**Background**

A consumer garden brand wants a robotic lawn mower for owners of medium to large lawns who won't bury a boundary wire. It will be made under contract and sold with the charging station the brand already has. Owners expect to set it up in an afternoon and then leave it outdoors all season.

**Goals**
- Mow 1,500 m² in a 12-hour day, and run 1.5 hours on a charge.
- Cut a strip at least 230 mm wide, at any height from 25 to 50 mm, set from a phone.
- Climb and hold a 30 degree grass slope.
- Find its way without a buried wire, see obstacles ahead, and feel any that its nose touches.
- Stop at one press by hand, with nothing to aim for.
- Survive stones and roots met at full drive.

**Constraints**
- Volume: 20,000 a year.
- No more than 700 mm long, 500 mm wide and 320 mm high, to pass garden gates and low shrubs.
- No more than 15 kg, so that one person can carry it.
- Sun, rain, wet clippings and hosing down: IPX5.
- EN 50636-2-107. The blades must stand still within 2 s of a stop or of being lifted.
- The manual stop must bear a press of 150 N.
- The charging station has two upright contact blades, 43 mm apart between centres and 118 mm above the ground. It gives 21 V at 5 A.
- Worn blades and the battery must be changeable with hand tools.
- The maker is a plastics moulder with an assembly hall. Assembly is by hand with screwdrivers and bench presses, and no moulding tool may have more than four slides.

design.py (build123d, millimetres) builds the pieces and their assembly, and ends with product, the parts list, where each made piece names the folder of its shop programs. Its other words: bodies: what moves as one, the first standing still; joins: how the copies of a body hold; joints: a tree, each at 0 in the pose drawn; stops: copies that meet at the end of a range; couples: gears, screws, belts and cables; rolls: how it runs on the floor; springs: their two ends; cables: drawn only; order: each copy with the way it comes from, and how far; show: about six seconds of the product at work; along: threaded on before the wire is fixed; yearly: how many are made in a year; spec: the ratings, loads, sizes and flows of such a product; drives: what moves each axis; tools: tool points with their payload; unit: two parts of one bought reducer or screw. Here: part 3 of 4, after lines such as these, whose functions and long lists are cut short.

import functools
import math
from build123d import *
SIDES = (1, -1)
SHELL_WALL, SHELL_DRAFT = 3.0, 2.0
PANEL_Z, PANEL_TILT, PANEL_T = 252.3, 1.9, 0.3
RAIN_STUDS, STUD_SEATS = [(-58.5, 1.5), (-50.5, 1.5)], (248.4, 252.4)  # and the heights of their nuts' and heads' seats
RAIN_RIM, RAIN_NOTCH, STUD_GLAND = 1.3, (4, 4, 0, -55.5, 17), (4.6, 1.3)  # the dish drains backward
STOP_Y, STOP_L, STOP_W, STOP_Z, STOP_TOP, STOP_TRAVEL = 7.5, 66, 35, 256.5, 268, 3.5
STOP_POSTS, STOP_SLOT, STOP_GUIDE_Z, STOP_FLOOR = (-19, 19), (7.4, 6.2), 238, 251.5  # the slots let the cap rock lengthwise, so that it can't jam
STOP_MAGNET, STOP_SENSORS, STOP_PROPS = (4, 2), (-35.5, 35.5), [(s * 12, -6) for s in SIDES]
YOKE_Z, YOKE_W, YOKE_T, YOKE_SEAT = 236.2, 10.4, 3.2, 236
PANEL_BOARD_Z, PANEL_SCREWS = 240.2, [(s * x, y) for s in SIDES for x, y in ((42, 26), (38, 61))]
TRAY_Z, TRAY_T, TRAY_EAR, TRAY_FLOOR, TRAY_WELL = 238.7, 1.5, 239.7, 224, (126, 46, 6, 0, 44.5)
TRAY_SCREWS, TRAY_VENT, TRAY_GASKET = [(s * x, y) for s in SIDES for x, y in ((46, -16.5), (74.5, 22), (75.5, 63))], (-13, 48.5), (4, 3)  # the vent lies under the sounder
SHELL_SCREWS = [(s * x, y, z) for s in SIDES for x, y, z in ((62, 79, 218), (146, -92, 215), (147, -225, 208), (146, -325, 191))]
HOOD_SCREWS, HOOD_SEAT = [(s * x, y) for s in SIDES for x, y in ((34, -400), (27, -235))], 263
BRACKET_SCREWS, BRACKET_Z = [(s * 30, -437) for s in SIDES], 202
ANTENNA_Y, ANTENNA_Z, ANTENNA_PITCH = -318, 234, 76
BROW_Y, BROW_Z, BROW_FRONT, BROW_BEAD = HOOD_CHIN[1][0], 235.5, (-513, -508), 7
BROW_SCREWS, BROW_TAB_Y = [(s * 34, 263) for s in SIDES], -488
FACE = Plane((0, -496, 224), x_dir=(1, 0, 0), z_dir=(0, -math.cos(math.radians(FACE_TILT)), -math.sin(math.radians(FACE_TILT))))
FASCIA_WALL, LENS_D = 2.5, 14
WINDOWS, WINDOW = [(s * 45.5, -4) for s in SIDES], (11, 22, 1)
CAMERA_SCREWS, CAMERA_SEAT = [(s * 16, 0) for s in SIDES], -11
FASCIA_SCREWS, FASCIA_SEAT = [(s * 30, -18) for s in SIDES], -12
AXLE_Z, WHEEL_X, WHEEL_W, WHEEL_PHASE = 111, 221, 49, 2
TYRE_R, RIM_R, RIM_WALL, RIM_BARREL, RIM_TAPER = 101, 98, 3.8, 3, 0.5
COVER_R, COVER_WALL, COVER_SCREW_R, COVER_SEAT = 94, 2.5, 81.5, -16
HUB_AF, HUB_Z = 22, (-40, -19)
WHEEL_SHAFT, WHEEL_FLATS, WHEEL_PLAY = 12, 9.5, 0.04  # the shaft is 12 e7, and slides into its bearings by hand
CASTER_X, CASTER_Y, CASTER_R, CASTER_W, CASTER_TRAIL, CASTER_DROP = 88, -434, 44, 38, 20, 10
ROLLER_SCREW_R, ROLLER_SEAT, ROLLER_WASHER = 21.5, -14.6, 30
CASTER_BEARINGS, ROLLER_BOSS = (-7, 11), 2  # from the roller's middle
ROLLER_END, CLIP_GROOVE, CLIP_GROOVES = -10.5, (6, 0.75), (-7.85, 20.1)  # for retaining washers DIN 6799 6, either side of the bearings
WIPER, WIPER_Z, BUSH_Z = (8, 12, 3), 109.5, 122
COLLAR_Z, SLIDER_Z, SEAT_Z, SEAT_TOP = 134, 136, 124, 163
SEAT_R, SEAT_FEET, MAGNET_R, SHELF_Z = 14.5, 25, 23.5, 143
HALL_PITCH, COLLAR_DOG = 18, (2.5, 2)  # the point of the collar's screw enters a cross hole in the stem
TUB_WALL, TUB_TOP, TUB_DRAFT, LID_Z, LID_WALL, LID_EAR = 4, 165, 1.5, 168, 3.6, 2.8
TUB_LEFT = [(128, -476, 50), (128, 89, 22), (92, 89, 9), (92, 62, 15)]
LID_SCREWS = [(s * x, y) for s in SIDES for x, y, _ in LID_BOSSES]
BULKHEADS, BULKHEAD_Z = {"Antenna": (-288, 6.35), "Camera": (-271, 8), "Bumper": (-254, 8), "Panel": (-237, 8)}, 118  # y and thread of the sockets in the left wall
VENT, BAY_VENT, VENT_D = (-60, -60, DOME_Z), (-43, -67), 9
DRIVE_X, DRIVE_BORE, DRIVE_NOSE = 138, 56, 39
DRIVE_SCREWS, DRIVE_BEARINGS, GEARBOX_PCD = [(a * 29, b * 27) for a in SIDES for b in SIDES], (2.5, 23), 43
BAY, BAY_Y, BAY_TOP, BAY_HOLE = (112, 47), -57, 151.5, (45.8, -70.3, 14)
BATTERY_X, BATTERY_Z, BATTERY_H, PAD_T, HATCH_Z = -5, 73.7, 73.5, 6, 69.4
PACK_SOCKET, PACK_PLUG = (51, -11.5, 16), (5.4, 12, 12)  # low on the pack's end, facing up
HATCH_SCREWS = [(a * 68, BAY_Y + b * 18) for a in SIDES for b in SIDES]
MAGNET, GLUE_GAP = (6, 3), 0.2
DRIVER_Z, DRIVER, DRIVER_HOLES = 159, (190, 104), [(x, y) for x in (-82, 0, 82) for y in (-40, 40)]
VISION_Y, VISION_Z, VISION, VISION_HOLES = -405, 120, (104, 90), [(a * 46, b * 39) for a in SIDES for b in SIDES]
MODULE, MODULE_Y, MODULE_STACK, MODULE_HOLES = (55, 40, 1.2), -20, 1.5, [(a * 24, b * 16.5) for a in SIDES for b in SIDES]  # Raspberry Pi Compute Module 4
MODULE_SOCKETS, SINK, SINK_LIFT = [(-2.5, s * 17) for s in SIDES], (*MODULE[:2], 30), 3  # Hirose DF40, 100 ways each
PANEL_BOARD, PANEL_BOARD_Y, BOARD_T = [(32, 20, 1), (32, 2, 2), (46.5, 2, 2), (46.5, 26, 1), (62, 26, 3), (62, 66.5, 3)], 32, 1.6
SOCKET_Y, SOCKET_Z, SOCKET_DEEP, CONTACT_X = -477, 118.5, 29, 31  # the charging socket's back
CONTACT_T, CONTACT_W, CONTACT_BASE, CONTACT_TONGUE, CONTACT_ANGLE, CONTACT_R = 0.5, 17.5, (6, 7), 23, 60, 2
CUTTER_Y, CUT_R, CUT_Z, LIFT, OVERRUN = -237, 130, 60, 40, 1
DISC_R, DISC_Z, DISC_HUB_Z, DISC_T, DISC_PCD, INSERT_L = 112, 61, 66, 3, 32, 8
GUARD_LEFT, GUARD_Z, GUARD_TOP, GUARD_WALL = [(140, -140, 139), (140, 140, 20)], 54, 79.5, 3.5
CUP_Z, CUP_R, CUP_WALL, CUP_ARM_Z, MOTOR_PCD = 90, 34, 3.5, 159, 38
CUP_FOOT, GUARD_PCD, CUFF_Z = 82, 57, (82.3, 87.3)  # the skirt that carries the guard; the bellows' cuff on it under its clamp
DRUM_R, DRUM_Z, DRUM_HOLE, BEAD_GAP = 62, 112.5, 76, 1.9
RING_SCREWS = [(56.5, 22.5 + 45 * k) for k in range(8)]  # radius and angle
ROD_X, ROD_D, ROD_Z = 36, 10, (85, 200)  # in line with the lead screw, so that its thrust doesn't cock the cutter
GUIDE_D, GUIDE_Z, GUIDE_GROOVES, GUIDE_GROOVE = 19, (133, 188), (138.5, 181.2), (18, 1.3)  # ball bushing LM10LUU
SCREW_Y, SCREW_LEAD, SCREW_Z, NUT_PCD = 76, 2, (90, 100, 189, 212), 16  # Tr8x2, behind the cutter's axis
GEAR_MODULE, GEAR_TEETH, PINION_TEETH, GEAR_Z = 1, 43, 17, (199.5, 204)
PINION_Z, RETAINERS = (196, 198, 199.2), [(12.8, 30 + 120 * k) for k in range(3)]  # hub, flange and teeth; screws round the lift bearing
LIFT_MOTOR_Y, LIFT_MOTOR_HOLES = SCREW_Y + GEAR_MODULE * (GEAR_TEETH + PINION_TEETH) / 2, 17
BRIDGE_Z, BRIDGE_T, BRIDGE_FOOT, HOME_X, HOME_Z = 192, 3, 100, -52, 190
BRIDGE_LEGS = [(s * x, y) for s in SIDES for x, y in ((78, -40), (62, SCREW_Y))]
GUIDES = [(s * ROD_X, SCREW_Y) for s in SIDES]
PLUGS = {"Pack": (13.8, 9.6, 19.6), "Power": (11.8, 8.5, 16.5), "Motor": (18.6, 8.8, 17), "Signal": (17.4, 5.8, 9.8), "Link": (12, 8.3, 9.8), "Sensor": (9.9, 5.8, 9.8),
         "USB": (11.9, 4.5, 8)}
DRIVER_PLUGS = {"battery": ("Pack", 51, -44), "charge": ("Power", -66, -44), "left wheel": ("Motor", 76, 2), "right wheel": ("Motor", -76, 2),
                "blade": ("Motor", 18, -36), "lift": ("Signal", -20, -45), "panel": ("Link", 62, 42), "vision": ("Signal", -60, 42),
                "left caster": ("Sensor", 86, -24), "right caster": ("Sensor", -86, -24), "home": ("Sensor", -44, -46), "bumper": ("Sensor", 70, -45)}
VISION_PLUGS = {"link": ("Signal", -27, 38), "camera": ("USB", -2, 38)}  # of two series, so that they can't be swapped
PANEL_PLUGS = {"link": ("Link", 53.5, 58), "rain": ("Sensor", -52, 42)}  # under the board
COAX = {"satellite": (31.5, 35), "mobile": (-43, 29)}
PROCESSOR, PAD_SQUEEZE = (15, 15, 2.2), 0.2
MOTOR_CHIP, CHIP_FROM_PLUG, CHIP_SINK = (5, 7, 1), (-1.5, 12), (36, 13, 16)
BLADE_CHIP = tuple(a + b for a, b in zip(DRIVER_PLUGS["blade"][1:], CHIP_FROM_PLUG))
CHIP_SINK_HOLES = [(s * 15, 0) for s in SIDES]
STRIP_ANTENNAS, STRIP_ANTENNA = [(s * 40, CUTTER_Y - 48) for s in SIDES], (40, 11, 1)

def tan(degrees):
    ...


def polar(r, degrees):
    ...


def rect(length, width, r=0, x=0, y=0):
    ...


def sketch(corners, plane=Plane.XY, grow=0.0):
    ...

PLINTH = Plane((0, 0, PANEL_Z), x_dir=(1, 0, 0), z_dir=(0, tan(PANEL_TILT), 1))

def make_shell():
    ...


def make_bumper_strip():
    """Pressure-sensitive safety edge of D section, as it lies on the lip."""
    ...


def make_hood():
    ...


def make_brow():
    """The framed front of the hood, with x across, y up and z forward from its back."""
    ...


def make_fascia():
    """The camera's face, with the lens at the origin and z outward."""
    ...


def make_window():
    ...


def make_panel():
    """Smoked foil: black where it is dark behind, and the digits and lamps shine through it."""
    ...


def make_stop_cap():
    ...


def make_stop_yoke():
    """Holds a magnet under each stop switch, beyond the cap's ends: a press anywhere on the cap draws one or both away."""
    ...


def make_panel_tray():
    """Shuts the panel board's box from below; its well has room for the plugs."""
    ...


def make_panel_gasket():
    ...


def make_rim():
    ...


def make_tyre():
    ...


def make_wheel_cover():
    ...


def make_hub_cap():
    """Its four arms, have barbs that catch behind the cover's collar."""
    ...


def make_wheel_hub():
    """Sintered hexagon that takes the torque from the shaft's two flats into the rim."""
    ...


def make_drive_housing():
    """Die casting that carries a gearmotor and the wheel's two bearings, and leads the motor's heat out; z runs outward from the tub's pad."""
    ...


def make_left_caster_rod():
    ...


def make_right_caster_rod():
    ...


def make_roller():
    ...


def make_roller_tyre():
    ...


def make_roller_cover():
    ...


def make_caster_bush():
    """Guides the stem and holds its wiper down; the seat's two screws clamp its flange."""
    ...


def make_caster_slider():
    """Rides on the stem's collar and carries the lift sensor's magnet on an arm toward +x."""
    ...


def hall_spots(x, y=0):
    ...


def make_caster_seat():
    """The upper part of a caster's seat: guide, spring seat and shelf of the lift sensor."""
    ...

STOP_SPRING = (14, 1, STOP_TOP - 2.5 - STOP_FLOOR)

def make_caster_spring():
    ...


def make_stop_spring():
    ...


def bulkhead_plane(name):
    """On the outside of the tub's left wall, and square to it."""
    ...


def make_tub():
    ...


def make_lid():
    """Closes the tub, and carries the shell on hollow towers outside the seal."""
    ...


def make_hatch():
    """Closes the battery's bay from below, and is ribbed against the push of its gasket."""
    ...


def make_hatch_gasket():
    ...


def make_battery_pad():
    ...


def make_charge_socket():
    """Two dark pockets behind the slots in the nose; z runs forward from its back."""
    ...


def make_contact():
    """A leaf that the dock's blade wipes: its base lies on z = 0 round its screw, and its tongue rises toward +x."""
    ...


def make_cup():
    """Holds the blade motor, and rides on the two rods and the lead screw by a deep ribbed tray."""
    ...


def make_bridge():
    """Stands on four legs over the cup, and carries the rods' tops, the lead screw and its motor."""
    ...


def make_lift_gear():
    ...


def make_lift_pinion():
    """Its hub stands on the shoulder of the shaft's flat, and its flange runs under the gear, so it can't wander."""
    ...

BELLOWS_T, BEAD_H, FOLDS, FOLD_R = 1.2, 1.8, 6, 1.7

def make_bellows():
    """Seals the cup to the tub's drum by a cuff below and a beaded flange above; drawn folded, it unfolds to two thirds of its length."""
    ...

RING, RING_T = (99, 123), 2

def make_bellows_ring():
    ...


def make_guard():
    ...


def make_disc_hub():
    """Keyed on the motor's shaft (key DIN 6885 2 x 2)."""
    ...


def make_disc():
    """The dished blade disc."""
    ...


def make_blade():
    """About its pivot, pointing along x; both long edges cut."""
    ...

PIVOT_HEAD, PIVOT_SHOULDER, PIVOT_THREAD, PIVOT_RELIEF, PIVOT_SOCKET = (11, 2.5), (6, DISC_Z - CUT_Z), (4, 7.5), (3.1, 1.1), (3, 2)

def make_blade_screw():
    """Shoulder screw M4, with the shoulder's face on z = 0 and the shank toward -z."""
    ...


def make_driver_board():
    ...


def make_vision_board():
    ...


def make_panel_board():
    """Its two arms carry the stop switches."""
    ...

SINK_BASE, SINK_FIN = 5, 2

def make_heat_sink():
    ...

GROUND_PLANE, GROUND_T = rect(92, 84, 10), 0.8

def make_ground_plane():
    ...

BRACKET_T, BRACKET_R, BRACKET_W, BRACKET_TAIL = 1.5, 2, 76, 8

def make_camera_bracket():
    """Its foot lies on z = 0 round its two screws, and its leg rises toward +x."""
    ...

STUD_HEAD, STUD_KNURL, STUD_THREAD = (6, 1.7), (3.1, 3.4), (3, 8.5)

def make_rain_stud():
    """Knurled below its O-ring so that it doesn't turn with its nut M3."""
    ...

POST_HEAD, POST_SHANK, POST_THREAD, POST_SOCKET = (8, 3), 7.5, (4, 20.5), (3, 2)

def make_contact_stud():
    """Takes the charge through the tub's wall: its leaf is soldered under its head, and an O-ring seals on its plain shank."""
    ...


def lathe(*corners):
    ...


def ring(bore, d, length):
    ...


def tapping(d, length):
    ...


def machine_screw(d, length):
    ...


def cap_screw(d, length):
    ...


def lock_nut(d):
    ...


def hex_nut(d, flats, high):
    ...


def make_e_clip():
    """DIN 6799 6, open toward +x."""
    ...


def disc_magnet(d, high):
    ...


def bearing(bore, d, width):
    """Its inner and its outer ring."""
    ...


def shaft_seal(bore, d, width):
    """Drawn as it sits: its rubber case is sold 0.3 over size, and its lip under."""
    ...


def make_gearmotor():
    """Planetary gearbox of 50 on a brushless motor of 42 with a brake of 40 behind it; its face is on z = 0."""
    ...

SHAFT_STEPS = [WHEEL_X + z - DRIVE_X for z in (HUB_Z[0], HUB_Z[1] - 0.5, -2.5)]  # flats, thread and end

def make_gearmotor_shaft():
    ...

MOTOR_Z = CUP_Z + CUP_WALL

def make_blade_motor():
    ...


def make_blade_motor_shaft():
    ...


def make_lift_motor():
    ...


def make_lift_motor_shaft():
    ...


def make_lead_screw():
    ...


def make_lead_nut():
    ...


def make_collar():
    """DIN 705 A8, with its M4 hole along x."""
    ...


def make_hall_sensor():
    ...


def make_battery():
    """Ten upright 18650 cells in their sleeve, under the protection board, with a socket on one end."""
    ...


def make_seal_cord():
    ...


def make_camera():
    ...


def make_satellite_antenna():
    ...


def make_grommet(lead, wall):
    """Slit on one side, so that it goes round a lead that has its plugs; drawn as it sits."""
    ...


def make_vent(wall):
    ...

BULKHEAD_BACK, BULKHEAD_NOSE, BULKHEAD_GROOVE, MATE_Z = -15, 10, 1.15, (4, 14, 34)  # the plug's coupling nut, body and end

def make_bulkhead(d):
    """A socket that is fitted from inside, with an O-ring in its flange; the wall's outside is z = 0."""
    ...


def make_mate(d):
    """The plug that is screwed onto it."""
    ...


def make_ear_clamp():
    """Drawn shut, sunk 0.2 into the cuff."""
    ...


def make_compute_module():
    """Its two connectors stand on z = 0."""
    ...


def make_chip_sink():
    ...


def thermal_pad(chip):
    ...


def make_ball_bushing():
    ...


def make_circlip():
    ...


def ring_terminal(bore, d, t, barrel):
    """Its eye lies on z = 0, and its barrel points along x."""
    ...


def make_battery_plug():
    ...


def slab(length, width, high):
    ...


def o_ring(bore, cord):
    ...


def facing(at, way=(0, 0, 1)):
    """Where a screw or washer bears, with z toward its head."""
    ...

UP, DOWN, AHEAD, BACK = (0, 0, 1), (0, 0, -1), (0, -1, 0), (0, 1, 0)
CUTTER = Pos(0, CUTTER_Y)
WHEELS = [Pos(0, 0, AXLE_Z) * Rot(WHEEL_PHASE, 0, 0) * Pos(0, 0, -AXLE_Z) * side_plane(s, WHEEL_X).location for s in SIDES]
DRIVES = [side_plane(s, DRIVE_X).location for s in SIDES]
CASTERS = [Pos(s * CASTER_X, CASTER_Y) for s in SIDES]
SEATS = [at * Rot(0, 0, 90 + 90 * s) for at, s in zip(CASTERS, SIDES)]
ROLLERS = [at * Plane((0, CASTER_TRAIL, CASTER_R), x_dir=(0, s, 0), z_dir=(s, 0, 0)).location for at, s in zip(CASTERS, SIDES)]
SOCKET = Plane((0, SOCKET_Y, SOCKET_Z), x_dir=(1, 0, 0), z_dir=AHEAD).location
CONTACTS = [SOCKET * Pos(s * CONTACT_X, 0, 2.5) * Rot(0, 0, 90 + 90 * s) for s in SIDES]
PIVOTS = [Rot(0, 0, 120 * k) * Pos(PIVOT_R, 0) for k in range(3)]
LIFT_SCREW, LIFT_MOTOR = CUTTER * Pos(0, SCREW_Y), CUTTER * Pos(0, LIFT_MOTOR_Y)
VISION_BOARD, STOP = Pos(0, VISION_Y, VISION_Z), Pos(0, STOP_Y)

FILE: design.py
HALLS = [*[at * Pos(MAGNET_R, 0, SHELF_Z + 2.5) for at in SEATS], CUTTER * Pos(HOME_X, 0, BRIDGE_Z + BRIDGE_T)]
BRACKET = Pos(0, BRACKET_SCREWS[0][1], BRACKET_Z) * Rot(0, 0, -90)
ON_CHIP, BATTERY = Pos(*BLADE_CHIP, DRIVER_Z + BOARD_T), Pos(BATTERY_X, BAY_Y, BATTERY_Z)
POST_Y = round(TUB_LEFT[0][1] + TUB_WALL + (TUB_TOP - SOCKET_Z + 4.5) * tan(TUB_DRAFT), 2)  # inside the tub's front wall
POSTS = [Plane((s * CONTACT_X, POST_Y, SOCKET_Z), x_dir=UP, z_dir=BACK).location for s in SIDES]
STUDS = [Plane((x, y, STUD_SEATS[0]), x_dir=BACK, z_dir=DOWN).location for x, y in RAIN_STUDS]
FLIP = Rot(180, 0, 0)
WALL_SOCKETS = {name: bulkhead_plane(name).location for name in BULKHEADS}
ON_MODULE, MODULE_TOP = VISION_BOARD * Pos(0, MODULE_Y, BOARD_T), MODULE_STACK + MODULE[2]
POST_STACK = (0.8, 1.3, 3.3, 4.1)  # from the wall: the undersides of spring washer, nut, terminal and lock nut


def plug_places(kind):
    return [*[Pos(x, y, DRIVER_Z + BOARD_T) for k, x, y in DRIVER_PLUGS.values() if k == kind], *[VISION_BOARD * Pos(x, y, BOARD_T) for k, x, y in VISION_PLUGS.values() if k == kind],
            *[Pos(x, y, PANEL_BOARD_Z) * FLIP for k, x, y in PANEL_PLUGS.values() if k == kind]]


def make_plug(kind):
    """A header with its plug in it, keyed by the latch on one side."""
    length, width, high = PLUGS[kind]
    with BuildPart() as plug:
        extrude(sketch(rect(length, width)), 0.65 * high)
        extrude(sketch(rect(length - 1.6, width - 1.6)), high)
        extrude(sketch(rect(4, 2, 0, 0, width / 2 - 0.5), Plane.XY.offset(0.4 * high)), 0.55 * high)
    return plug.part


if __name__ == "__main__":
    st4x16, st4x13, st3x25, st3x13, st3x9 = tapping(4.2, 16), tapping(4.2, 13), tapping(2.9, 25), tapping(2.9, 13), tapping(2.9, 9.5)
    m4x12, m4x10, m3x10, m3x8, m2x12 = cap_screw(4, 12), machine_screw(4, 10), machine_screw(3, 10), machine_screw(3, 8), machine_screw(2.5, 12)
    (inner_6001, outer_6001), (inner_628, outer_628), (inner_626, outer_626) = bearing(12, 28, 8), bearing(8, 24, 8), bearing(6, 19, 6)
    magnet, m8_nut, m3_nut = disc_magnet(*MAGNET), lock_nut(8), hex_nut(3, 5.5, 2.4)
    tyre, cap, hub, housing, gearmotor, shaft = make_tyre(), make_hub_cap(), make_wheel_hub(), make_drive_housing(), make_gearmotor(), make_gearmotor_shaft()
    roller_tyre, roller_cover, slider, caster_seat, caster_spring = make_roller_tyre(), make_roller_cover(), make_caster_slider(), make_caster_seat(), make_caster_spring()
    contact, blade, blade_screw, pad, window, stud, stop_spring = make_contact(), make_blade(), make_blade_screw(), make_battery_pad(), make_window(), make_rain_stud(), make_stop_spring()
    collar, hall, plugs = make_collar(), make_hall_sensor(), {kind: make_plug(kind) for kind in PLUGS}
    drive_ring, drive_seal, wheel_washer = o_ring(DRIVE_BORE, 2.5), shaft_seal(WHEEL_SHAFT - WHEEL_PLAY, 28, 7), ring(8.4, 16, 1.6)
    caster_bush, wiper, roller_spacer = make_caster_bush(), shaft_seal(*WIPER), ring(8.2, 11, CASTER_BEARINGS[1] - CASTER_BEARINGS[0] - 8)
    roller_washer = lathe((4.1, 0), (6.4, 0), (7, 0.5), (ROLLER_WASHER / 2, 0.5), (ROLLER_WASHER / 2, 1.3), (6.8, 1.3), (6.4, 1), (4.1, 1))
    e_clip, (dog, point) = make_e_clip(), COLLAR_DOG
    set_screw = lathe((0, -4 - point), (dog / 2, -4 - point), (dog / 2, -4), (2, -4), (2, 0), (1, 0), (1, -1.5), (0, -1.5))
    rod_length = ROD_Z[1] - ROD_Z[0]
    guide_rod = lathe((0, 0), (ROD_D / 2 - 0.5, 0), (ROD_D / 2, 0.5), (ROD_D / 2, rod_length - 0.5), (ROD_D / 2 - 0.5, rod_length), (0, rod_length))
    bushing, circlip, insert, m4_nut, spacer = make_ball_bushing(), make_circlip(), lathe((2, -INSERT_L), (2.5, -INSERT_L), (2.5, 0), (2, 0)), lock_nut(4), ring(3.2, 6, SINK_LIFT)
    wide_3, washer_4, wide_4, contact_stud, stud_ring = ring(3.2, 9, 0.8), ring(4.3, 9, 0.8), ring(4.3, 12, 1), make_contact_stud(), o_ring(4, 1.5)
    charge_terminal, rain_terminal = ring_terminal(4.3, 8, 0.8, 3.6), ring_terminal(3.2, 5.6, 0.6, 2.2)
    strip_antenna, sealing_washer = slab(*STRIP_ANTENNA), ring(4.05, 7, 1)
    stop_magnet, rain_ring, spring_washer, thin_nut = disc_magnet(*STOP_MAGNET), o_ring(3, 1), ring(4.3, 9, 0.5), hex_nut(4, 7, 2)
    sma, m8 = BULKHEADS["Antenna"][1], BULKHEADS["Panel"][1]
    m8_socket, m8_plug, socket_nut, socket_ring = make_bulkhead(m8), make_mate(m8), hex_nut(m8, 12, 2.5), o_ring(m8, 1.5)
    module_spacer, sink_spacer = ring(2.7, 5, MODULE_STACK), ring(2.7, 5, SINK_LIFT)
    assembly = Compound(children=[
        Location() * make_tub(),  # Tub-1
        Location() * make_seal_cord(),  # Seal cord-1
        Location() * make_lid(),  # Lid-1
        *[Pos(x, y, LID_Z + LID_EAR) * st4x16 for x, y in LID_SCREWS],  # Lid screw
        Pos(VENT) * make_vent(LID_WALL),  # Vent-1
        # the shell's four leads are plugged into the tub's left wall from below
        WALL_SOCKETS["Antenna"] * make_bulkhead(sma),  # Antenna socket-1
        WALL_SOCKETS["Antenna"] * Pos(0, 0, -TUB_WALL - BULKHEAD_GROOVE / 2) * o_ring(6.5, 1.5),  # Antenna O-ring-1
        WALL_SOCKETS["Antenna"] * hex_nut(sma, 10, 2.5),  # Antenna nut-1
        WALL_SOCKETS["Antenna"] * make_mate(sma),  # Antenna plug-1
        WALL_SOCKETS["Camera"] * m8_socket,  # Camera socket-1
        WALL_SOCKETS["Camera"] * m8_plug,  # Camera plug-1
        WALL_SOCKETS["Bumper"] * m8_socket,  # Bumper socket-1
        WALL_SOCKETS["Bumper"] * m8_plug,  # Bumper plug-1
        WALL_SOCKETS["Panel"] * m8_socket,  # Panel socket-1
        WALL_SOCKETS["Panel"] * m8_plug,  # Panel plug-1
        *[at * Pos(0, 0, -TUB_WALL - BULKHEAD_GROOVE / 2) * socket_ring for name, at in WALL_SOCKETS.items() if name != "Antenna"],  # Socket O-ring
        *[at * socket_nut for name, at in WALL_SOCKETS.items() if name != "Antenna"],  # Socket nut
        Location() * make_shell(),  # Shell-1
        *[Pos(x, y, z - 3) * FLIP * st4x16 for x, y, z in SHELL_SCREWS],  # Shell screw
        Location() * make_bumper_strip(),  # Bumper strip-1
        Location() * make_hood(),  # Hood-1
        *[Pos(x, y, HOOD_SEAT - SHELL_WALL) * FLIP * st4x16 for x, y in HOOD_SCREWS],  # Hood screw
        Plane.XZ.offset(-BROW_Y).location * make_brow(),  # Brow-1
        *[facing((x, BROW_TAB_Y + 2.1, z), BACK) * st3x13 for x, z in BROW_SCREWS],  # Brow screw
        FACE.location * make_fascia(),  # Fascia-1
        *[FACE.location * Pos(x, y, -WINDOW[2] - 0.3) * window for x, y in WINDOWS],  # Window
        FACE.location * Pos(0, 0, -1.8) * lathe((0, 0), (LENS_D / 2, 0), (LENS_D / 2, 1), (0, 1)),  # Lens window-1
        FACE.location * Pos(0, 0, -4.075) * o_ring(11, 1.5),  # Lens O-ring-1
        FACE.location * make_camera(),  # Camera-1
        BRACKET * make_camera_bracket(),  # Camera bracket-1
        *[FACE.location * Pos(x, y, CAMERA_SEAT - BOARD_T) * FLIP * st3x9 for x, y in CAMERA_SCREWS],  # Camera screw
        *[FACE.location * Pos(x, y, FASCIA_SEAT - BRACKET_T) * FLIP * st3x9 for x, y in FASCIA_SCREWS],  # Fascia screw
        *[Pos(x, y, BRACKET_Z + BRACKET_T) * st3x9 for x, y in BRACKET_SCREWS],  # Bracket screw
        Pos(0, ANTENNA_Y, ANTENNA_Z) * make_ground_plane(),  # Ground plane-1
        Pos(0, ANTENNA_Y, ANTENNA_Z + GROUND_T) * make_satellite_antenna(),  # Satellite antenna-1
        *[Pos(s * ANTENNA_PITCH / 2, ANTENNA_Y, ANTENNA_Z + GROUND_T + 2) * st3x9 for s in SIDES],  # Antenna screw
        PLINTH.offset(-PANEL_T).location * make_panel(),  # Panel-1
        *[Pos(x, y, STUD_SEATS[1]) * stud for x, y in RAIN_STUDS],  # Rain stud
        *[Pos(x, y, STUD_SEATS[1] - STUD_GLAND[1] / 2) * rain_ring for x, y in RAIN_STUDS],  # Rain O-ring
        *[at * rain_terminal for at in STUDS],  # Rain terminal
        *[at * Pos(0, 0, 0.6) * m3_nut for at in STUDS],  # Rain nut
        STOP * make_stop_cap(),  # Stop cap-1
        *[STOP * Pos(x, 0, STOP_FLOOR) * stop_spring for x in STOP_POSTS],  # Stop spring
        STOP * make_stop_yoke(),  # Stop yoke-1
        *[STOP * Pos(x, 0, YOKE_SEAT) * FLIP * st3x9 for x in STOP_POSTS],  # Stop screw
        *[STOP * Pos(x, 0, YOKE_Z - STOP_MAGNET[1]) * stop_magnet for x in STOP_SENSORS],  # Stop magnet
        Pos(0, PANEL_BOARD_Y, PANEL_BOARD_Z) * make_panel_board(),  # Panel board-1
        *[Pos(x, y, PANEL_BOARD_Z) * FLIP * st3x9 for x, y in PANEL_SCREWS],  # Panel screw
        Location() * make_panel_tray(),  # Panel tray-1
        Pos(0, 0, TRAY_Z) * make_panel_gasket(),  # Panel gasket-1
        *[Pos(x, y, TRAY_Z - TRAY_T) * FLIP * st3x9 for x, y in TRAY_SCREWS],  # Tray screw
        Pos(*PANEL_PLUGS["link"][1:], TRAY_FLOOR) * FLIP * make_grommet(4.5, TRAY_T),  # Tray grommet-1
        Pos(*TRAY_VENT, TRAY_FLOOR) * FLIP * make_vent(TRAY_T),  # Tray vent-1
        # rear drives and wheels, left then right
        *[at * housing for at in DRIVES],  # Drive housing
        *[at * Pos(0, 0, 0.95) * drive_ring for at in DRIVES],  # Drive O-ring
        *[at * Pos(x, y, 4) * st4x16 for at in DRIVES for x, y in DRIVE_SCREWS],  # Drive screw
        *[at * gearmotor for at in DRIVES],  # Gearmotor
        *[at * Pos(0, 0, DRIVE_X - WHEEL_X) * shaft for at in WHEELS],  # Gearmotor shaft
        *[at * Pos(*polar(GEARBOX_PCD / 2, 45 + 90 * k), 4) * sealing_washer for at in DRIVES for k in range(4)],  # Sealing washer
        *[at * Pos(*polar(GEARBOX_PCD / 2, 45 + 90 * k), 5) * m4x12 for at in DRIVES for k in range(4)],  # Gearmotor screw
        *[at * Pos(0, 0, z) * outer_6001 for at in DRIVES for z in DRIVE_BEARINGS],  # Wheel bearing outer ring
        *[at * Pos(0, 0, z) * inner_6001 for at in DRIVES for z in DRIVE_BEARINGS],  # Wheel bearing inner ring
        *[at * Pos(0, 0, DRIVE_NOSE - 7.5) * drive_seal for at in DRIVES],  # Wheel shaft seal
        *[at * Pos(0, 0, HUB_Z[0]) * hub for at in WHEELS],  # Wheel hub
        *[at * make_rim() for at in WHEELS],  # Rim
        *[at * tyre for at in WHEELS],  # Tyre
        *[at * make_wheel_cover() for at in WHEELS],  # Wheel cover
        *[at * Pos(*polar(COVER_SCREW_R, 120 * k - 90), COVER_SEAT - 2.5) * FLIP * st3x9 for at in WHEELS for k in range(3)],  # Cover screw
        *[at * Pos(0, 0, HUB_Z[1] + RIM_WALL) * wheel_washer for at in WHEELS],  # Wheel washer
        *[at * Pos(0, 0, HUB_Z[1] + RIM_WALL + 1.6) * m8_nut for at in WHEELS],  # Wheel nut
        *[at * cap for at in WHEELS],  # Hub cap
        # casters, left then right
        CASTERS[0] * make_left_caster_rod(),  # Left caster rod-1
        CASTERS[1] * make_right_caster_rod(),  # Right caster rod-1
        *[at * make_roller() for at in ROLLERS],  # Roller
        *[at * roller_tyre for at in ROLLERS],  # Roller tyre
        *[at * roller_cover for at in ROLLERS],  # Roller cover
        *[at * Pos(0, 0, z) * outer_628 for at in ROLLERS for z in CASTER_BEARINGS],  # Roller bearing outer ring
        *[at * Pos(0, 0, z) * inner_628 for at in ROLLERS for z in CASTER_BEARINGS],  # Roller bearing inner ring
        *[at * Pos(*polar(ROLLER_SCREW_R, 45 + 90 * k), ROLLER_SEAT - 1.8) * FLIP * st3x25 for at in ROLLERS for k in range(4)],  # Roller screw
        *[at * Pos(0, 0, CASTER_BEARINGS[0] + 8) * roller_spacer for at in ROLLERS],  # Roller spacer
        *[at * Pos(0, 0, CASTER_W / 2) * roller_washer for at in ROLLERS],  # Roller washer
        *[at * Pos(0, 0, z + 0.025) * Rot(0, 0, 90) * e_clip for at in ROLLERS for z in CLIP_GROOVES],  # Roller clip
        *[at * Pos(0, 0, WIPER_Z + WIPER[2]) * FLIP * wiper for at in CASTERS],  # Caster wiper seal
        *[at * caster_bush for at in CASTERS],  # Caster bush
        *[at * Pos(0, 0, COLLAR_Z) * Rot(0, 0, 90) * collar for at in CASTERS],  # Caster collar
        *[at * facing((0, 8, COLLAR_Z + 4), BACK) * set_screw for at in CASTERS],  # Collar screw
        *[at * slider for at in SEATS],  # Caster slider
        *[at * Pos(MAGNET_R, 0, SLIDER_Z + 2) * magnet for at in SEATS],  # Caster magnet
        *[at * Pos(0, 0, SLIDER_Z + 2) * caster_spring for at in CASTERS],  # Caster spring
        *[at * caster_seat for at in SEATS],  # Caster seat
        *[at * Pos(0, s * SEAT_FEET, SEAT_Z + 3) * st4x16 for at in CASTERS for s in SIDES],  # Seat screw
        *[at * hall for at in HALLS],  # Hall sensor
        *[at * Pos(x, y, 3) * st3x9 for at in HALLS for x, y in hall_spots(0)],  # Sensor screw
        # cutter and its lift
        CUTTER * make_cup(),  # Motor cup-1
        *[CUTTER * Pos(x, y, ROD_Z[0]) * guide_rod for x, y in GUIDES],  # Guide rod
        *[CUTTER * Pos(x, y) * bushing for x, y in GUIDES],  # Ball bushing
        *[CUTTER * Pos(x, y, z) * Rot(0, 0, 45) * circlip for z in GUIDE_GROOVES for x, y in GUIDES],  # Bushing circlip
        CUTTER * Pos(HOME_X, 0, HOME_Z - MAGNET[1]) * magnet,  # Home magnet-1
        CUTTER * make_bridge(),  # Lift bridge-1
        *[CUTTER * Pos(x, y, BRIDGE_FOOT + 3) * st4x16 for x, y in BRIDGE_LEGS],  # Bridge screw
        LIFT_SCREW * Rot(0, 0, 90) * make_lead_screw(),  # Lead screw-1
        LIFT_SCREW * Pos(0, 0, CUP_ARM_Z + CUP_WALL) * make_lead_nut(),  # Lead nut-1
        *[LIFT_SCREW * Pos(s * NUT_PCD / 2, 0, CUP_ARM_Z + CUP_WALL + 3.5) * st3x9 for s in SIDES],  # Lead nut screw
        LIFT_SCREW * Pos(0, 0, SCREW_Z[2]) * outer_626,  # Lift bearing outer ring-1
        LIFT_SCREW * Pos(0, 0, SCREW_Z[2]) * inner_626,  # Lift bearing inner ring-1
        *[LIFT_SCREW * Pos(*polar(*p), BRIDGE_Z + BRIDGE_T) * wide_3 for p in RETAINERS],  # Retainer washer
        *[LIFT_SCREW * Pos(*polar(*p), BRIDGE_Z + BRIDGE_T + 0.8) * st3x9 for p in RETAINERS],  # Retainer screw
        LIFT_SCREW * Rot(0, 0, 90) * make_lift_gear(),  # Lift gear-1
        LIFT_SCREW * Pos(0, 0, GEAR_Z[1]) * lock_nut(6),  # Gear nut-1
        LIFT_MOTOR * Rot(0, 0, 90) * make_lift_pinion(),  # Lift pinion-1
        LIFT_MOTOR * Pos(0, 0, BRIDGE_Z) * make_lift_motor(),  # Lift motor-1
        LIFT_MOTOR * Pos(0, 0, BRIDGE_Z) * Rot(0, 0, 90) * make_lift_motor_shaft(),  # Lift motor shaft-1
        *[LIFT_MOTOR * Pos(s * LIFT_MOTOR_HOLES / 2, 0, BRIDGE_Z + BRIDGE_T) * m3x8 for s in SIDES],  # Lift motor screw
        CUTTER * make_blade_motor(),  # Blade motor-1
        CUTTER * make_blade_motor_shaft(),  # Blade motor shaft-1
        *[CUTTER * Pos(*polar(MOTOR_PCD / 2, 45 + 90 * k), CUP_Z) * FLIP * sealing_washer for k in range(4)],  # Motor sealing washer
        *[CUTTER * Pos(*polar(MOTOR_PCD / 2, 45 + 90 * k), CUP_Z - 1) * FLIP * m4x12 for k in range(4)],  # Blade motor screw
        CUTTER * Pos(0, 0, CUP_Z - 0.5) * FLIP * shaft_seal(10, 18, 5),  # Blade shaft seal-1
        CUTTER * make_bellows(),  # Bellows-1
        CUTTER * make_ear_clamp(),  # Bellows clamp-1
        CUTTER * Pos(0, 0, DRUM_Z - BEAD_GAP - RING_T) * make_bellows_ring(),  # Bellows ring-1
        *[CUTTER * Pos(*polar(*p), DRUM_Z - BEAD_GAP - RING_T) * FLIP * st3x9 for p in RING_SCREWS],  # Ring screw
        CUTTER * make_guard(),  # Guard-1
        *[CUTTER * Pos(*polar(GUARD_PCD / 2, 90 * k), CUP_FOOT - GUARD_WALL) * FLIP * st4x13 for k in range(4)],  # Guard screw
        CUTTER * make_disc_hub(),  # Disc hub-1
        CUTTER * Pos(0, 0, DISC_HUB_Z - 2) * ring(4.3, 14, 2),  # Hub washer-1
        CUTTER * Pos(0, 0, DISC_HUB_Z - 2) * FLIP * m4x10,  # Hub screw-1
        CUTTER * make_disc(),  # Disc-1
        *[CUTTER * Pos(*polar(DISC_PCD / 2, 60 + 120 * k), DISC_HUB_Z) * FLIP * wide_4 for k in range(3)],  # Disc washer
        *[CUTTER * Pos(*polar(DISC_PCD / 2, 60 + 120 * k), DISC_HUB_Z - 1) * FLIP * m4x10 for k in range(3)],  # Disc screw
        *[CUTTER * at * Pos(0, 0, DISC_Z) * FLIP * insert for at in PIVOTS],  # Blade insert
        *[CUTTER * at * Pos(0, 0, DISC_Z) * FLIP * blade_screw for at in PIVOTS],  # Blade screw
        *[CUTTER * at * Pos(0, 0, CUT_Z) * blade for at in PIVOTS],  # Blade
        # supply and boards
        BATTERY * make_battery(),  # Battery-1
        BATTERY * Pos(PACK_SOCKET) * make_battery_plug(),  # Battery plug-1
        Pos(*BAY_HOLE[:2], BAY_TOP) * make_grommet(4, TUB_WALL),  # Bay grommet-1
        Pos(*BAY_VENT, BAY_TOP) * make_vent(TUB_WALL),  # Bay vent-1
        *[Pos(BATTERY_X, BAY_Y, z) * pad for z in (HATCH_Z, BAY_TOP - PAD_T)],  # Battery pad
        Location() * make_hatch(),  # Hatch-1
        Pos(0, BAY_Y, HATCH_Z) * make_hatch_gasket(),  # Hatch gasket-1
        *[Pos(x, y, HATCH_Z - 3) * FLIP * st4x16 for x, y in HATCH_SCREWS],  # Hatch screw
        SOCKET * make_charge_socket(),  # Charge socket-1
        *[at * contact for at in CONTACTS],  # Contact
        *[at * Pos(0, 0, CONTACT_T) * contact_stud for at in CONTACTS],  # Contact stud
        *[SOCKET * Pos(s * CONTACT_X, 0, -1.1) * stud_ring for s in SIDES],  # Contact O-ring
        *[at * washer_4 for at in POSTS],  # Contact washer
        *[at * Pos(0, 0, POST_STACK[0]) * spring_washer for at in POSTS],  # Contact spring washer
        *[at * Pos(0, 0, POST_STACK[1]) * thin_nut for at in POSTS],  # Contact nut
        *[at * Pos(0, 0, POST_STACK[2]) * charge_terminal for at in POSTS],  # Charge terminal
        *[at * Pos(0, 0, POST_STACK[3]) * m4_nut for at in POSTS],  # Terminal nut
        Pos(0, 0, DRIVER_Z) * make_driver_board(),  # Driver board-1
        *[Pos(x, y, DRIVER_Z + BOARD_T) * st3x9 for x, y in DRIVER_HOLES],  # Driver screw
        ON_CHIP * slab(*MOTOR_CHIP),  # Blade driver-1

        ON_CHIP * Pos(0, 0, MOTOR_CHIP[2]) * thermal_pad(MOTOR_CHIP),  # Driver thermal pad-1
        ON_CHIP * Pos(0, 0, SINK_LIFT) * make_chip_sink(),  # Driver heat sink-1
        *[ON_CHIP * Pos(x, y) * spacer for x, y in CHIP_SINK_HOLES],  # Driver sink spacer
        *[ON_CHIP * Pos(x, y, -BOARD_T) * FLIP * m3x10 for x, y in CHIP_SINK_HOLES],  # Driver sink screw
        VISION_BOARD * make_vision_board(),  # Vision board-1
        *[VISION_BOARD * Pos(x, y, BOARD_T) * st3x9 for x, y in VISION_HOLES],  # Vision screw
        ON_MODULE * make_compute_module(),  # Compute module-1
        *[ON_MODULE * Pos(x, y) * module_spacer for x, y in MODULE_HOLES],  # Module spacer
        ON_MODULE * Pos(0, 0, MODULE_TOP + PROCESSOR[2]) * thermal_pad(PROCESSOR),  # Thermal pad-1
        ON_MODULE * Pos(0, 0, MODULE_TOP + SINK_LIFT) * make_heat_sink(),  # Heat sink-1
        *[ON_MODULE * Pos(x, y, MODULE_TOP) * sink_spacer for x, y in MODULE_HOLES],  # Sink spacer
        *[ON_MODULE * Pos(x, y, -BOARD_T) * FLIP * m2x12 for x, y in MODULE_HOLES],  # Sink screw
        *[Pos(x, y, BRIDGE_Z + BRIDGE_T) * strip_antenna for x, y in STRIP_ANTENNAS],  # Strip antenna
        *[at * plugs["Pack"] for at in plug_places("Pack")],  # Pack plug
        *[at * plugs["Link"] for at in plug_places("Link")],  # Link plug
        *[at * plugs["Power"] for at in plug_places("Power")],  # Power plug
        *[at * plugs["Motor"] for at in plug_places("Motor")],  # Motor plug
        *[at * plugs["Signal"] for at in plug_places("Signal")],  # Signal plug
        *[at * plugs["Sensor"] for at in plug_places("Sensor")],  # Sensor plug
        *[at * plugs["USB"] for at in plug_places("USB")],  # USB plug
    ])


# ---- Product ----

def made(material, finish, name, **more):
    return {name: {"folder": name.lower().replace(" ", "_"), "material": material, "finish": finish, **more}}


def bought(what, *names, **more):
    return {name: {"bought": what, **more} for name in names}


def sealed_bearing(size, name, *grams):
    return {f"{name} bearing {ring_} ring": {"bought": f"ball bearing {size}-2RS", "material": "bearing steel 100Cr6", "finish": "steel", "grams": g} for ring_, g in zip(("outer", "inner"), grams)}


def thread(d, pitch, start, end, male=False):
    return {"male": male, "d": d, "pitch": pitch, "from": list(start), "to": list(end)}


def wall_connector(name, what, socket_grams, plug_grams):
    """A sealed socket in the tub's wall, and its plug."""
    d = BULKHEADS[name][1]
    pitch = 1 if d == 8 else 0.706
    return {**bought(f"{what} bulkhead socket IP67, rear mounting, with lead", f"{name} socket", material="brass", finish="nickel", grams=socket_grams,
                     threads=[thread(d, pitch, (0, 0, BULKHEAD_NOSE), (0, 0, -1), True)]),
            **bought(f"{what} plug IP67 with coupling nut, moulded onto its lead", f"{name} plug", material="PA6", finish=BLACK, grams=plug_grams,
                     threads=[thread(d, pitch, (0, 0, MATE_Z[0]), (0, 0, BULKHEAD_NOSE + 0.5))])}


def copies(name, first, last=None):
    return [f"{name}-{n}" for n in range(first, (last or first) + 1)]


def share(name, n, each):
    """The copies of side n, where each side has so many."""
    return copies(name, each * (n - 1) + 1, each * n)


def put(names, way, travel):
    return {"put": [names] if isinstance(names, str) else names, "from": list(way), "travel": travel}


def group(name, first, *steps):
    return {"group": name, "steps": [{"put": [first] if isinstance(first, str) else first}, *steps]}


def hinge(name, on, moves, at, axis, **more):
    return {"name": name, "type": "hinge", "on": on, "moves": moves, "at": list(at), "axis": list(axis), **more}


def slide(name, on, moves, at, down, up=0, **more):
    return {"name": name, "type": "slide", "on": on, "moves": moves, "at": list(at), "axis": [0, 0, 1], "range": [-down, up], **more}


def cable(d, colour, *corners):
    """Corners are (x, y, z) on the frame, or (body, x, y, z); the cable goes round each at a radius of 3.1 diameters."""
    spots, bodies = [Vector(p[-3:]) for p in corners], [p[0] if len(p) == 4 else "frame" for p in corners]
    ways = [(b - a).normalized() for a, b in zip(spots, spots[1:])]
    points = [(bodies[0], spots[0], ways[0])]
    for body, spot, a, b in zip(bodies[1:], spots[1:], ways, ways[1:]):
        setback = max(3.1 * d * tan(a.get_angle(b) / 2), d)
        points += [(body, spot - a * setback, a), (body, spot + b * setback, b)]
    points.append((bodies[-1], spots[-1], ways[-1]))
    return {"d": d, "finish": f"{colour} rubber", "through": [[body, list(spot), list(way)] for body, spot, way in points]}


def spot_on(place, x=0, y=0, z=0):
    return tuple((place * Pos(x, y, z)).position)


def into(name, high, dx=0.0):
    """The end of a lead that comes down into this plug from that height."""
    board = DRIVER_PLUGS if name in DRIVER_PLUGS else VISION_PLUGS
    kind, x, y = board[name]
    y, z = (y, DRIVER_Z) if board is DRIVER_PLUGS else (y + VISION_Y, VISION_Z)
    return [(x + dx, y, high), (x + dx, y, z + BOARD_T + PLUGS[kind][2])]


def onto(name, high):
    x, y = COAX[name]
    return [(x, y + VISION_Y, z) for z in (high, VISION_Z + BOARD_T + 2)]


def under_panel(name, low, dx=0.0):
    kind, x, y = PANEL_PLUGS[name]
    return [(x + dx, y, z) for z in (low, PANEL_BOARD_Z - PLUGS[kind][2])]


def along(x, z):
    """The run along a side wall of the tub, past the cutter."""
    return [(x, y, z) for y in (-322, -115)]


def outside(name, room):
    """The end of a shell's lead, in its plug on the tub's wall."""
    return [spot_on(WALL_SOCKETS[name], z=MATE_Z[2] + out) for out in (room, 0)]


def inside(name, room):
    """The start of the lead that goes on from the socket's back."""
    return [spot_on(WALL_SOCKETS[name], z=BULKHEAD_BACK - out) for out in (0, room)]


WHITE, GREY, BLACK = "white plastic", "dark grey plastic", "black plastic"
HANDS = ((1, "left", 1), (2, "right", -1))
RODS = {1: "Left caster rod-1", 2: "Right caster rod-1"}
GEARMOTOR = "brushless planetary gear motor 18 V 30 W 50 mm, 91:1, 36 rpm, with Hall sensors, 12 mm shaft and spring-applied brake 0.1 N m"
BLADE_MOTOR = "brushless motor 18 V 80 W 57 mm, 2800 rpm, with Hall sensors and keyed shaft"
LIFT_GEARMOTOR = "gear motor 18 V 4 W 25 mm, 34:1, 230 rpm, with encoder"
LEAD_SET = "lead screw Tr8x2 with machined ends and flanged bronze nut"
FACE_OUT, FACE_IN = tuple(FACE.z_dir), tuple(-FACE.z_dir)

PIECES = {
    **made("ASA", WHITE, "Shell"), **made("ASA", WHITE, "Hood"), **made("ASA", WHITE, "Brow"), **made("ASA", WHITE, "Fascia"),
    **made("PC", "grey plastic", "Window"), **made("PC", BLACK, "Panel", flexible=True), **made("ASA", "#d01f24 plastic", "Stop cap"), **made("stainless steel 304", "stainless steel", "Stop spring"),
    **made("stainless steel 304", "stainless steel", "Rain stud", threads=[thread(3, 0.5, (0, 0, -STUD_KNURL[1] - 0.5), (0, 0, -STUD_THREAD[1]), True)]),
    **made("ASA", BLACK, "Stop yoke"), **made("ASA", BLACK, "Panel tray"), **made("foam", "black foam", "Panel gasket"),
    **made("galvanised steel DX51D", "zinc steel", "Camera bracket"), **made("galvanised steel DX51D", "zinc steel", "Ground plane"),
    **made("PP-GF30", GREY, "Tub"), **made("PP-GF30", GREY, "Lid"), **made("PP-GF30", GREY, "Hatch"), **made("foam", "black foam", "Hatch gasket"), **made("foam", "black foam", "Battery pad"),
    **made("PA6-GF30", BLACK, "Charge socket"), **made("phosphor bronze", "nickel", "Contact"),
    **made("brass C260", "nickel", "Contact stud", threads=[thread(4, 0.7, (0, 0, -POST_SHANK - 0.7), (0, 0, -POST_THREAD[1]), True)]),
    **made("aluminium A380", "black paint", "Drive housing"), **made("sintered stainless steel", "stainless steel", "Wheel hub"), **made("PP-GF30", "#38383a plastic", "Rim"), **made("TPE", "#38383a rubber", "Tyre"),
    **made("ASA", WHITE, "Wheel cover"), **made("PP", BLACK, "Hub cap"),
    **made("stainless steel 304", "stainless steel", "Left caster rod"), **made("stainless steel 304", "stainless steel", "Right caster rod"),
    **made("PA6-GF30", "#38383a plastic", "Roller"), **made("TPE", "#2a2a2c rubber", "Roller tyre"), **made("PA6", "#38383a plastic", "Roller cover"),
    **made("acetal (POM)", WHITE, "Caster bush"), **made("PA6", WHITE, "Caster slider"), **made("PA6-GF30", BLACK, "Caster seat"), **made("stainless steel 304", "stainless steel", "Caster spring"),
    **made("PA6-GF30", BLACK, "Motor cup"), **made("PA6-GF30", BLACK, "Lift bridge"), **made("acetal (POM)", WHITE, "Lift gear"), **made("acetal (POM)", WHITE, "Lift pinion"),
    **made("rubber EPDM", "black rubber", "Bellows"), **made("galvanised steel DX51D", "zinc steel", "Bellows ring"), **made("PP-GF30", GREY, "Guard"),
    **made("aluminium 6061-T6", "aluminium", "Disc hub"), **made("PA6-GF30", BLACK, "Disc"), **made("stainless steel 420", "stainless steel", "Blade"),
    **made("stainless steel 304", "stainless steel", "Blade screw", threads=[thread(4, 0.7, (0, 0, -PIVOT_RELIEF[1]), (0, 0, -PIVOT_THREAD[1]), True)]),
    **made("FR4", "green plastic", "Driver board"), **made("FR4", "green plastic", "Vision board"), **made("FR4", "green plastic", "Panel board"), **made("aluminium 6063-T6", "aluminium", "Heat sink"),
    # Screws, nuts and washers are stainless A2; the machine screws and the blade screws come with a locking patch.
    **bought("TAPPING 4.2x16", "Lid screw", "Shell screw", "Hood screw", "Bridge screw", "Seat screw"), **bought("TAPPING 4.2x16", "Drive screw", "Hatch screw", finish="blackened steel"),
    **bought("TAPPING 4.2x13", "Guard screw"), **bought("TAPPING 2.9x13", "Brow screw"), **bought("TAPPING 2.9x25", "Roller screw", finish="blackened steel"),
    **bought("TAPPING 2.9x9.5", "Camera screw", "Fascia screw", "Bracket screw", "Antenna screw", "Stop screw", "Panel screw", "Cover screw", "Sensor screw", "Lead nut screw", "Ring screw",
             "Retainer screw", "Driver screw", "Vision screw", "Tray screw"),
    **bought("ISO4762 M4x12", "Gearmotor screw", "Blade motor screw"), **bought("ISO7045 M4x10", "Hub screw", "Disc screw"), **bought("ISO7045 M2.5x12", "Sink screw"),
    **bought("ISO7045 M3x10", "Driver sink screw"), **bought("ISO7045 M3x8", "Lift motor screw"), **bought("INSERT M4x8", "Blade insert"),
    **bought("set screw with dog point ISO 4028 M4 x 6, with locking patch", "Collar screw", material="stainless steel 304", grams=0.4, threads=[thread(4, 0.7, (0, 0, 0), (0, 0, -4), True)]),
    **bought("ISO7040 M8", "Wheel nut"), **bought("ISO7040 M6", "Gear nut"), **bought("ISO10511 M4", "Terminal nut"), **bought("ISO4035 M4", "Contact nut"), **bought("ISO4032 M3", "Rain nut"),
    **bought("ISO7089 M8", "Wheel washer"), **bought("ISO7089 M4", "Contact washer"), **bought("DIN137 M4", "Contact spring washer"), **bought("DIN6799 6", "Roller clip", finish="blackened steel"),
    **bought("washer DIN 9021 4.3", "Disc washer", material="stainless steel 304", grams=0.8),
    **bought("washer DIN 9021 3.2", "Retainer washer", material="stainless steel 304", grams=0.4), **bought("heavy washer 4.3 x 14 x 2", "Hub washer", material="stainless steel 304", grams=2.2),
    **bought("bonded sealing washer M4, 7 x 1, stainless with an NBR lip", "Sealing washer", "Motor sealing washer", material="stainless steel 304", finish="stainless steel", grams=0.2),
    **bought("spacer 3.2 x 6 x 3", "Driver sink spacer", material="brass", finish="brass", grams=0.5), **bought("spacer 2.7 x 5 x 3", "Sink spacer", material="brass", finish="brass", grams=0.35),
    **bought("spacer 2.7 x 5 x 1.5", "Module spacer", material="brass", finish="brass", grams=0.2), **bought("MAGNET 4x2", "Stop magnet"), **bought("MAGNET 6x3", "Caster magnet", "Home magnet"),
    **sealed_bearing("6001", "Wheel", 15, 7), **sealed_bearing("628", "Roller", 12, 5), **sealed_bearing("626", "Lift", 6, 2),
    **bought("ORING 56x2.5", "Drive O-ring"), **bought("ORING 11x1.5", "Lens O-ring"), **bought("ORING 4x1.5", "Contact O-ring"),
    **bought("ORING 8x1.5", "Socket O-ring"), **bought("ORING 6.5x1.5", "Antenna O-ring"), **bought("ORING 3x1", "Rain O-ring"),
    **wall_connector("Antenna", "SMA", 7, 3), **wall_connector("Camera", "M8 4-way", 9, 4), **wall_connector("Bumper", "M8 3-way", 9, 4), **wall_connector("Panel", "M8 8-way", 9, 4),
    **bought("thin nut M8 x 1", "Socket nut", material="brass", finish="nickel", grams=1.5, threads=[thread(8, 1, (0, 0, 0), (0, 0, 2.5))]),
    **bought("thin nut for SMA", "Antenna nut", material="brass", finish="nickel", grams=1.1, threads=[thread(BULKHEADS["Antenna"][1], 0.706, (0, 0, 0), (0, 0, 2.5))]),
    **bought("shaft seal 12 x 28 x 7", "Wheel shaft seal", material="rubber NBR", finish="black rubber", grams=4), **bought("shaft seal 10 x 18 x 5", "Blade shaft seal", material="rubber NBR", finish="black rubber", grams=2),
    **bought("hollow silicone sealing cord 4 x 1, joined to a ring", "Seal cord", material="silicone", finish="white rubber", grams=17),
    **bought("slit sealing grommet 14 mm for a 4 mm wall", "Bay grommet", material="rubber EPDM", finish="black rubber", grams=1.6),
    **bought("slit sealing grommet 14 mm for a 1.5 mm wall", "Tray grommet", material="rubber EPDM", finish="black rubber", grams=1.1),
    **bought("push-in rubber vent plug 9 mm with ePTFE membrane", "Vent", material="rubber EPDM", finish="black rubber", grams=1),
    **bought("push-in rubber vent plug 9 mm with ePTFE membrane, for a 4 mm wall", "Bay vent", material="rubber EPDM", finish="black rubber", grams=1),
    **bought("push-in rubber vent plug 9 mm with ePTFE membrane, for a 1.5 mm wall", "Tray vent", material="rubber EPDM", finish="black rubber", grams=0.9),
    **bought("stepless ear clamp 71 x 5 x 0.6", "Bellows clamp", material="stainless steel 304", finish="stainless steel", grams=5.5, flexible=True),
    **bought("pressure-sensitive safety edge 14 x 7, self-adhesive, with 8k2 resistor", "Bumper strip", material="rubber EPDM", finish="black rubber", grams=75),
    **bought("dished shield washer 8 x 30", "Roller washer", material="stainless steel 304", finish="stainless steel", grams=4),
    **bought("spacer 8.2 x 11 x 10", "Roller spacer", material="stainless steel 304", finish="stainless steel", grams=3.3),
    **bought("lip seal 8 x 12 x 3 without spring", "Caster wiper seal", material="rubber NBR", finish="black rubber", grams=0.4),
    **bought("shaft collar DIN 705 A8", "Caster collar", material="steel", finish="zinc steel", grams=9, threads=[thread(4, 0.7, (8, 0, 4), (4, 0, 4))]),
    **bought("hardened and ground stainless guide rod 10 h6 x 115", "Guide rod", material="stainless steel 420", finish="stainless steel", grams=70),
    **bought("linear ball bushing LM10LUU, 10 x 19 x 55", "Ball bushing", material="bearing steel 100Cr6", finish="steel", grams=62),
    **bought("circlip DIN 471 19 x 1.2", "Bushing circlip", material="spring steel", finish="blackened steel", grams=1.2, flexible=True),
    **bought(LEAD_SET, "Lead screw", material="stainless steel 304", finish="stainless steel", grams=36, threads=[thread(6, 1, (0, 0, SCREW_Z[3]), (0, 0, GEAR_Z[1] - 1), True)]),
    **bought(LEAD_SET, "Lead nut", material="phosphor bronze", finish="bronze", grams=13),
    **bought(GEARMOTOR, "Gearmotor", material="steel", finish="steel", grams=1050, threads=[thread(4, 0.7, (*p, 0), (*p, -10)) for p in (polar(GEARBOX_PCD / 2, 45 + 90 * k) for k in range(4))]),
    **bought(GEARMOTOR, "Gearmotor shaft", material="steel", finish="steel", grams=100, threads=[thread(8, 1.25, (0, 0, SHAFT_STEPS[2]), (0, 0, SHAFT_STEPS[1] + 1), True)]),
    **bought(BLADE_MOTOR, "Blade motor", material="steel", finish="black paint", grams=720, threads=[thread(4, 0.7, (*p, MOTOR_Z), (*p, MOTOR_Z + 10)) for p in (polar(MOTOR_PCD / 2, 45 + 90 * k) for k in range(4))]),
    **bought(BLADE_MOTOR, "Blade motor shaft", material="steel", finish="steel", grams=35, threads=[thread(4, 0.7, (0, 0, DISC_HUB_Z + 1), (0, 0, DISC_HUB_Z + 13))]),
    **bought(LIFT_GEARMOTOR, "Lift motor", material="steel", finish="steel", grams=100, threads=[thread(3, 0.5, (s * LIFT_MOTOR_HOLES / 2, 0, 0), (s * LIFT_MOTOR_HOLES / 2, 0, -6)) for s in SIDES]),
    **bought(LIFT_GEARMOTOR, "Lift motor shaft", material="steel", finish="steel", grams=3),
    **bought("Li-ion battery pack 5S2P 18650, 18.5 V 7 Ah 130 Wh, with protection board, thermistor and MR30 socket", "Battery", material="steel", finish="blue plastic", grams=590),
    **bought("MR30 3-way plug 15 A", "Battery plug", material="PA6", finish="yellow plastic", grams=1.5),
    **bought("crimp ring terminal M4, 1.5 mm2", "Charge terminal", material="copper", finish="tin", grams=0.8), **bought("crimp ring terminal M3, 0.5 mm2", "Rain terminal", material="copper", finish="tin", grams=0.3),
    **bought("Hall switch 5 V, 12 mT, in a flanged housing, with lead", "Hall sensor", material="PBT-GF30", finish=BLACK, grams=4),
    **bought("potted USB colour camera module 5 V 1 W with M12 lens", "Camera", material="FR4", finish=BLACK, grams=14),
    **bought("coated glass window 14 x 1", "Lens window", material="glass", finish="black glass", grams=0.4),
    **bought("active multi-band GNSS antenna 3.3 V", "Satellite antenna", material="ABS", finish=BLACK, grams=110),
    **bought("self-adhesive 4G and Wi-Fi strip antenna with coaxial lead", "Strip antenna", material="FR4", finish=BLACK, grams=3),
    **bought("Raspberry Pi Compute Module 4 CM4104032, 5 V 5 W, with memory, eMMC, Wi-Fi and Bluetooth", "Compute module", material="FR4", finish="green plastic", grams=12),
    **bought("self-adhesive thermal pad 15 x 15 x 1, 6 W/mK", "Thermal pad", material="rubber", finish="grey rubber", grams=0.6),
    **bought("three-phase motor driver MCT8316ZT, VQFN 5 x 7", "Blade driver", material="FR4", finish=BLACK, grams=0.1),
    **bought("self-adhesive thermal pad 5 x 7 x 2.5, 6 W/mK", "Driver thermal pad", material="rubber", finish="grey rubber", grams=0.1),
    **bought("finned aluminium heat sink 36 x 13 x 16", "Driver heat sink", material="aluminium 6063-T6", finish="aluminium", grams=9,
             threads=[thread(3, 0.5, (x, y, 0), (x, y, SINK_BASE)) for x, y in CHIP_SINK_HOLES]),
    # Each plug is drawn as one piece with its header; the header is soldered, and the plug pulls out of it
    **bought("Mini-Fit Jr 6-way header and plug, two contacts a pole, 16 A", "Pack plug", material="PA6", finish=WHITE, grams=4),
    **bought("JST PUD 8-way header and plug 3 A", "Link plug", material="PA6", finish=WHITE, grams=1),
    **bought("JST VH 3-way header and plug 10 A", "Power plug", material="PA6", finish=WHITE, grams=2), **bought("Micro-Fit 10-way header and plug 8 A", "Motor plug", material="PA6", finish=BLACK, grams=3),
    **bought("JST XH 6-way header and plug 3 A", "Signal plug", material="PA6", finish=WHITE, grams=1), **bought("JST XH 3-way header and plug 3 A", "Sensor plug", material="PA6", finish=WHITE, grams=0.6),
    **bought("JST PH 5-way header and plug 2 A", "USB plug", material="PA6", finish=WHITE, grams=0.5),
}

BODIES = {
    "frame": ["Tub-1"],
    "stop": ["Stop cap-1", "Stop yoke-1", *copies("Stop magnet", 1, 2), *copies("Stop screw", 1, 2)],
    "cutter": ["Motor cup-1", "Home magnet-1", "Lead nut-1", "Blade motor-1", "Blade shaft seal-1", "Guard-1", "Bellows-1", "Bellows clamp-1", *copies("Ball bushing", 1, 2), *copies("Bushing circlip", 1, 4),
               *copies("Lead nut screw", 1, 2), *copies("Motor sealing washer", 1, 4), *copies("Blade motor screw", 1, 4), *copies("Guard screw", 1, 4)],
    "disc": ["Blade motor shaft-1", "Disc hub-1", "Hub washer-1", "Hub screw-1", "Disc-1", *copies("Disc washer", 1, 3), *copies("Disc screw", 1, 3), *copies("Blade insert", 1, 3), *copies("Blade screw", 1, 3)],
    "lift screw": ["Lead screw-1", "Lift bearing inner ring-1", "Lift gear-1", "Gear nut-1"],
    "lift pinion": ["Lift motor shaft-1", "Lift pinion-1"],
    **{f"blade {n}": [f"Blade-{n}"] for n in (1, 2, 3)},
}
JOINTS = [
    slide("cutting height", "frame", "cutter", (0, CUTTER_Y, CUP_ARM_Z), LIFT + OVERRUN, OVERRUN),  # 60 to 20 of cut, and the overrun to each stop
    hinge("lift screw", "frame", "lift screw", (0, CUTTER_Y + SCREW_Y, BRIDGE_Z), UP),
    hinge("lift pinion", "frame", "lift pinion", (0, CUTTER_Y + LIFT_MOTOR_Y, BRIDGE_Z), UP),
    hinge("disc", "cutter", "disc", (0, CUTTER_Y, MOTOR_Z), UP),
    *[hinge(f"blade {n}", "disc", f"blade {n}", (CUTTER * at * Pos(0, 0, CUT_Z)).position, UP) for n, at in enumerate(PIVOTS, 1)],
    slide("stop", "frame", "stop", (0, STOP_Y, STOP_FLOOR), STOP_TRAVEL),
]
STOPS = [{"joint": "cutting height", "at": OVERRUN, "between": ["Ball bushing-1", "Lift bridge-1"]}, {"joint": "cutting height", "at": -LIFT - OVERRUN, "between": ["Ball bushing-1", "Tub-1"]},
         {"joint": "stop", "at": 0, "between": ["Stop yoke-1", "Shell-1"]}, {"joint": "stop", "at": -STOP_TRAVEL, "between": ["Stop cap-1", "Shell-1"]}]
SPRINGS = [{"copy": f"Stop spring-{n}", "from": ["frame", [x, STOP_Y, STOP_FLOOR]], "to": ["stop", [x, STOP_Y, STOP_FLOOR + STOP_SPRING[2]]]} for n, x in enumerate(STOP_POSTS, 1)]
SPRINGS.append({"copy": "Bellows-1", "from": ["frame", [0, CUTTER_Y, DRUM_Z - BEAD_GAP + BELLOWS_T]], "to": ["cutter", [0, CUTTER_Y, CUFF_Z[0]]]})
PLUG_BOARDS = {f"{kind} plug-{n}": "Driver board-1" if at.position.Y > -100 and at.position.Z < LID_Z else "Vision board-1" if at.position.Z < LID_Z else "Panel board-1"
               for kind in PLUGS for n, at in enumerate(plug_places(kind), 1)}
JOINS = [
    ["Bumper strip-1", "Shell-1", "glue"], ["Panel-1", "Shell-1", "glue"], ["Lens window-1", "Fascia-1", "glue"],
    ["Bellows-1", "Motor cup-1", "press"], ["Bellows clamp-1", "Bellows-1", "clamp"], ["Home magnet-1", "Motor cup-1", "glue"], ["Blade shaft seal-1", "Motor cup-1", "press"],
    ["Lift bearing outer ring-1", "Lift bridge-1", "press"], ["Lift pinion-1", "Lift motor shaft-1", "press"],
    ["Thermal pad-1", "Compute module-1", "glue"], ["Blade driver-1", "Driver board-1", "solder"], ["Driver thermal pad-1", "Blade driver-1", "glue"],
    ["Battery plug-1", "Battery-1", "press"],  # plugged in, and pulled by hand
    *[[f"Blade insert-{n}", "Disc-1", "press"] for n in (1, 2, 3)],  # knurled, and melted in
    *[[f"Bushing circlip-{n + k}", f"Ball bushing-{n}", "snap"] for n in (1, 2) for k in (0, 2)],
    *[[plug, board, "solder"] for plug, board in PLUG_BOARDS.items()],
]
CONTACT_STEPS, CASTER_STEPS, DRIVE_STEPS, WHEEL_STEPS = [], [], [], []
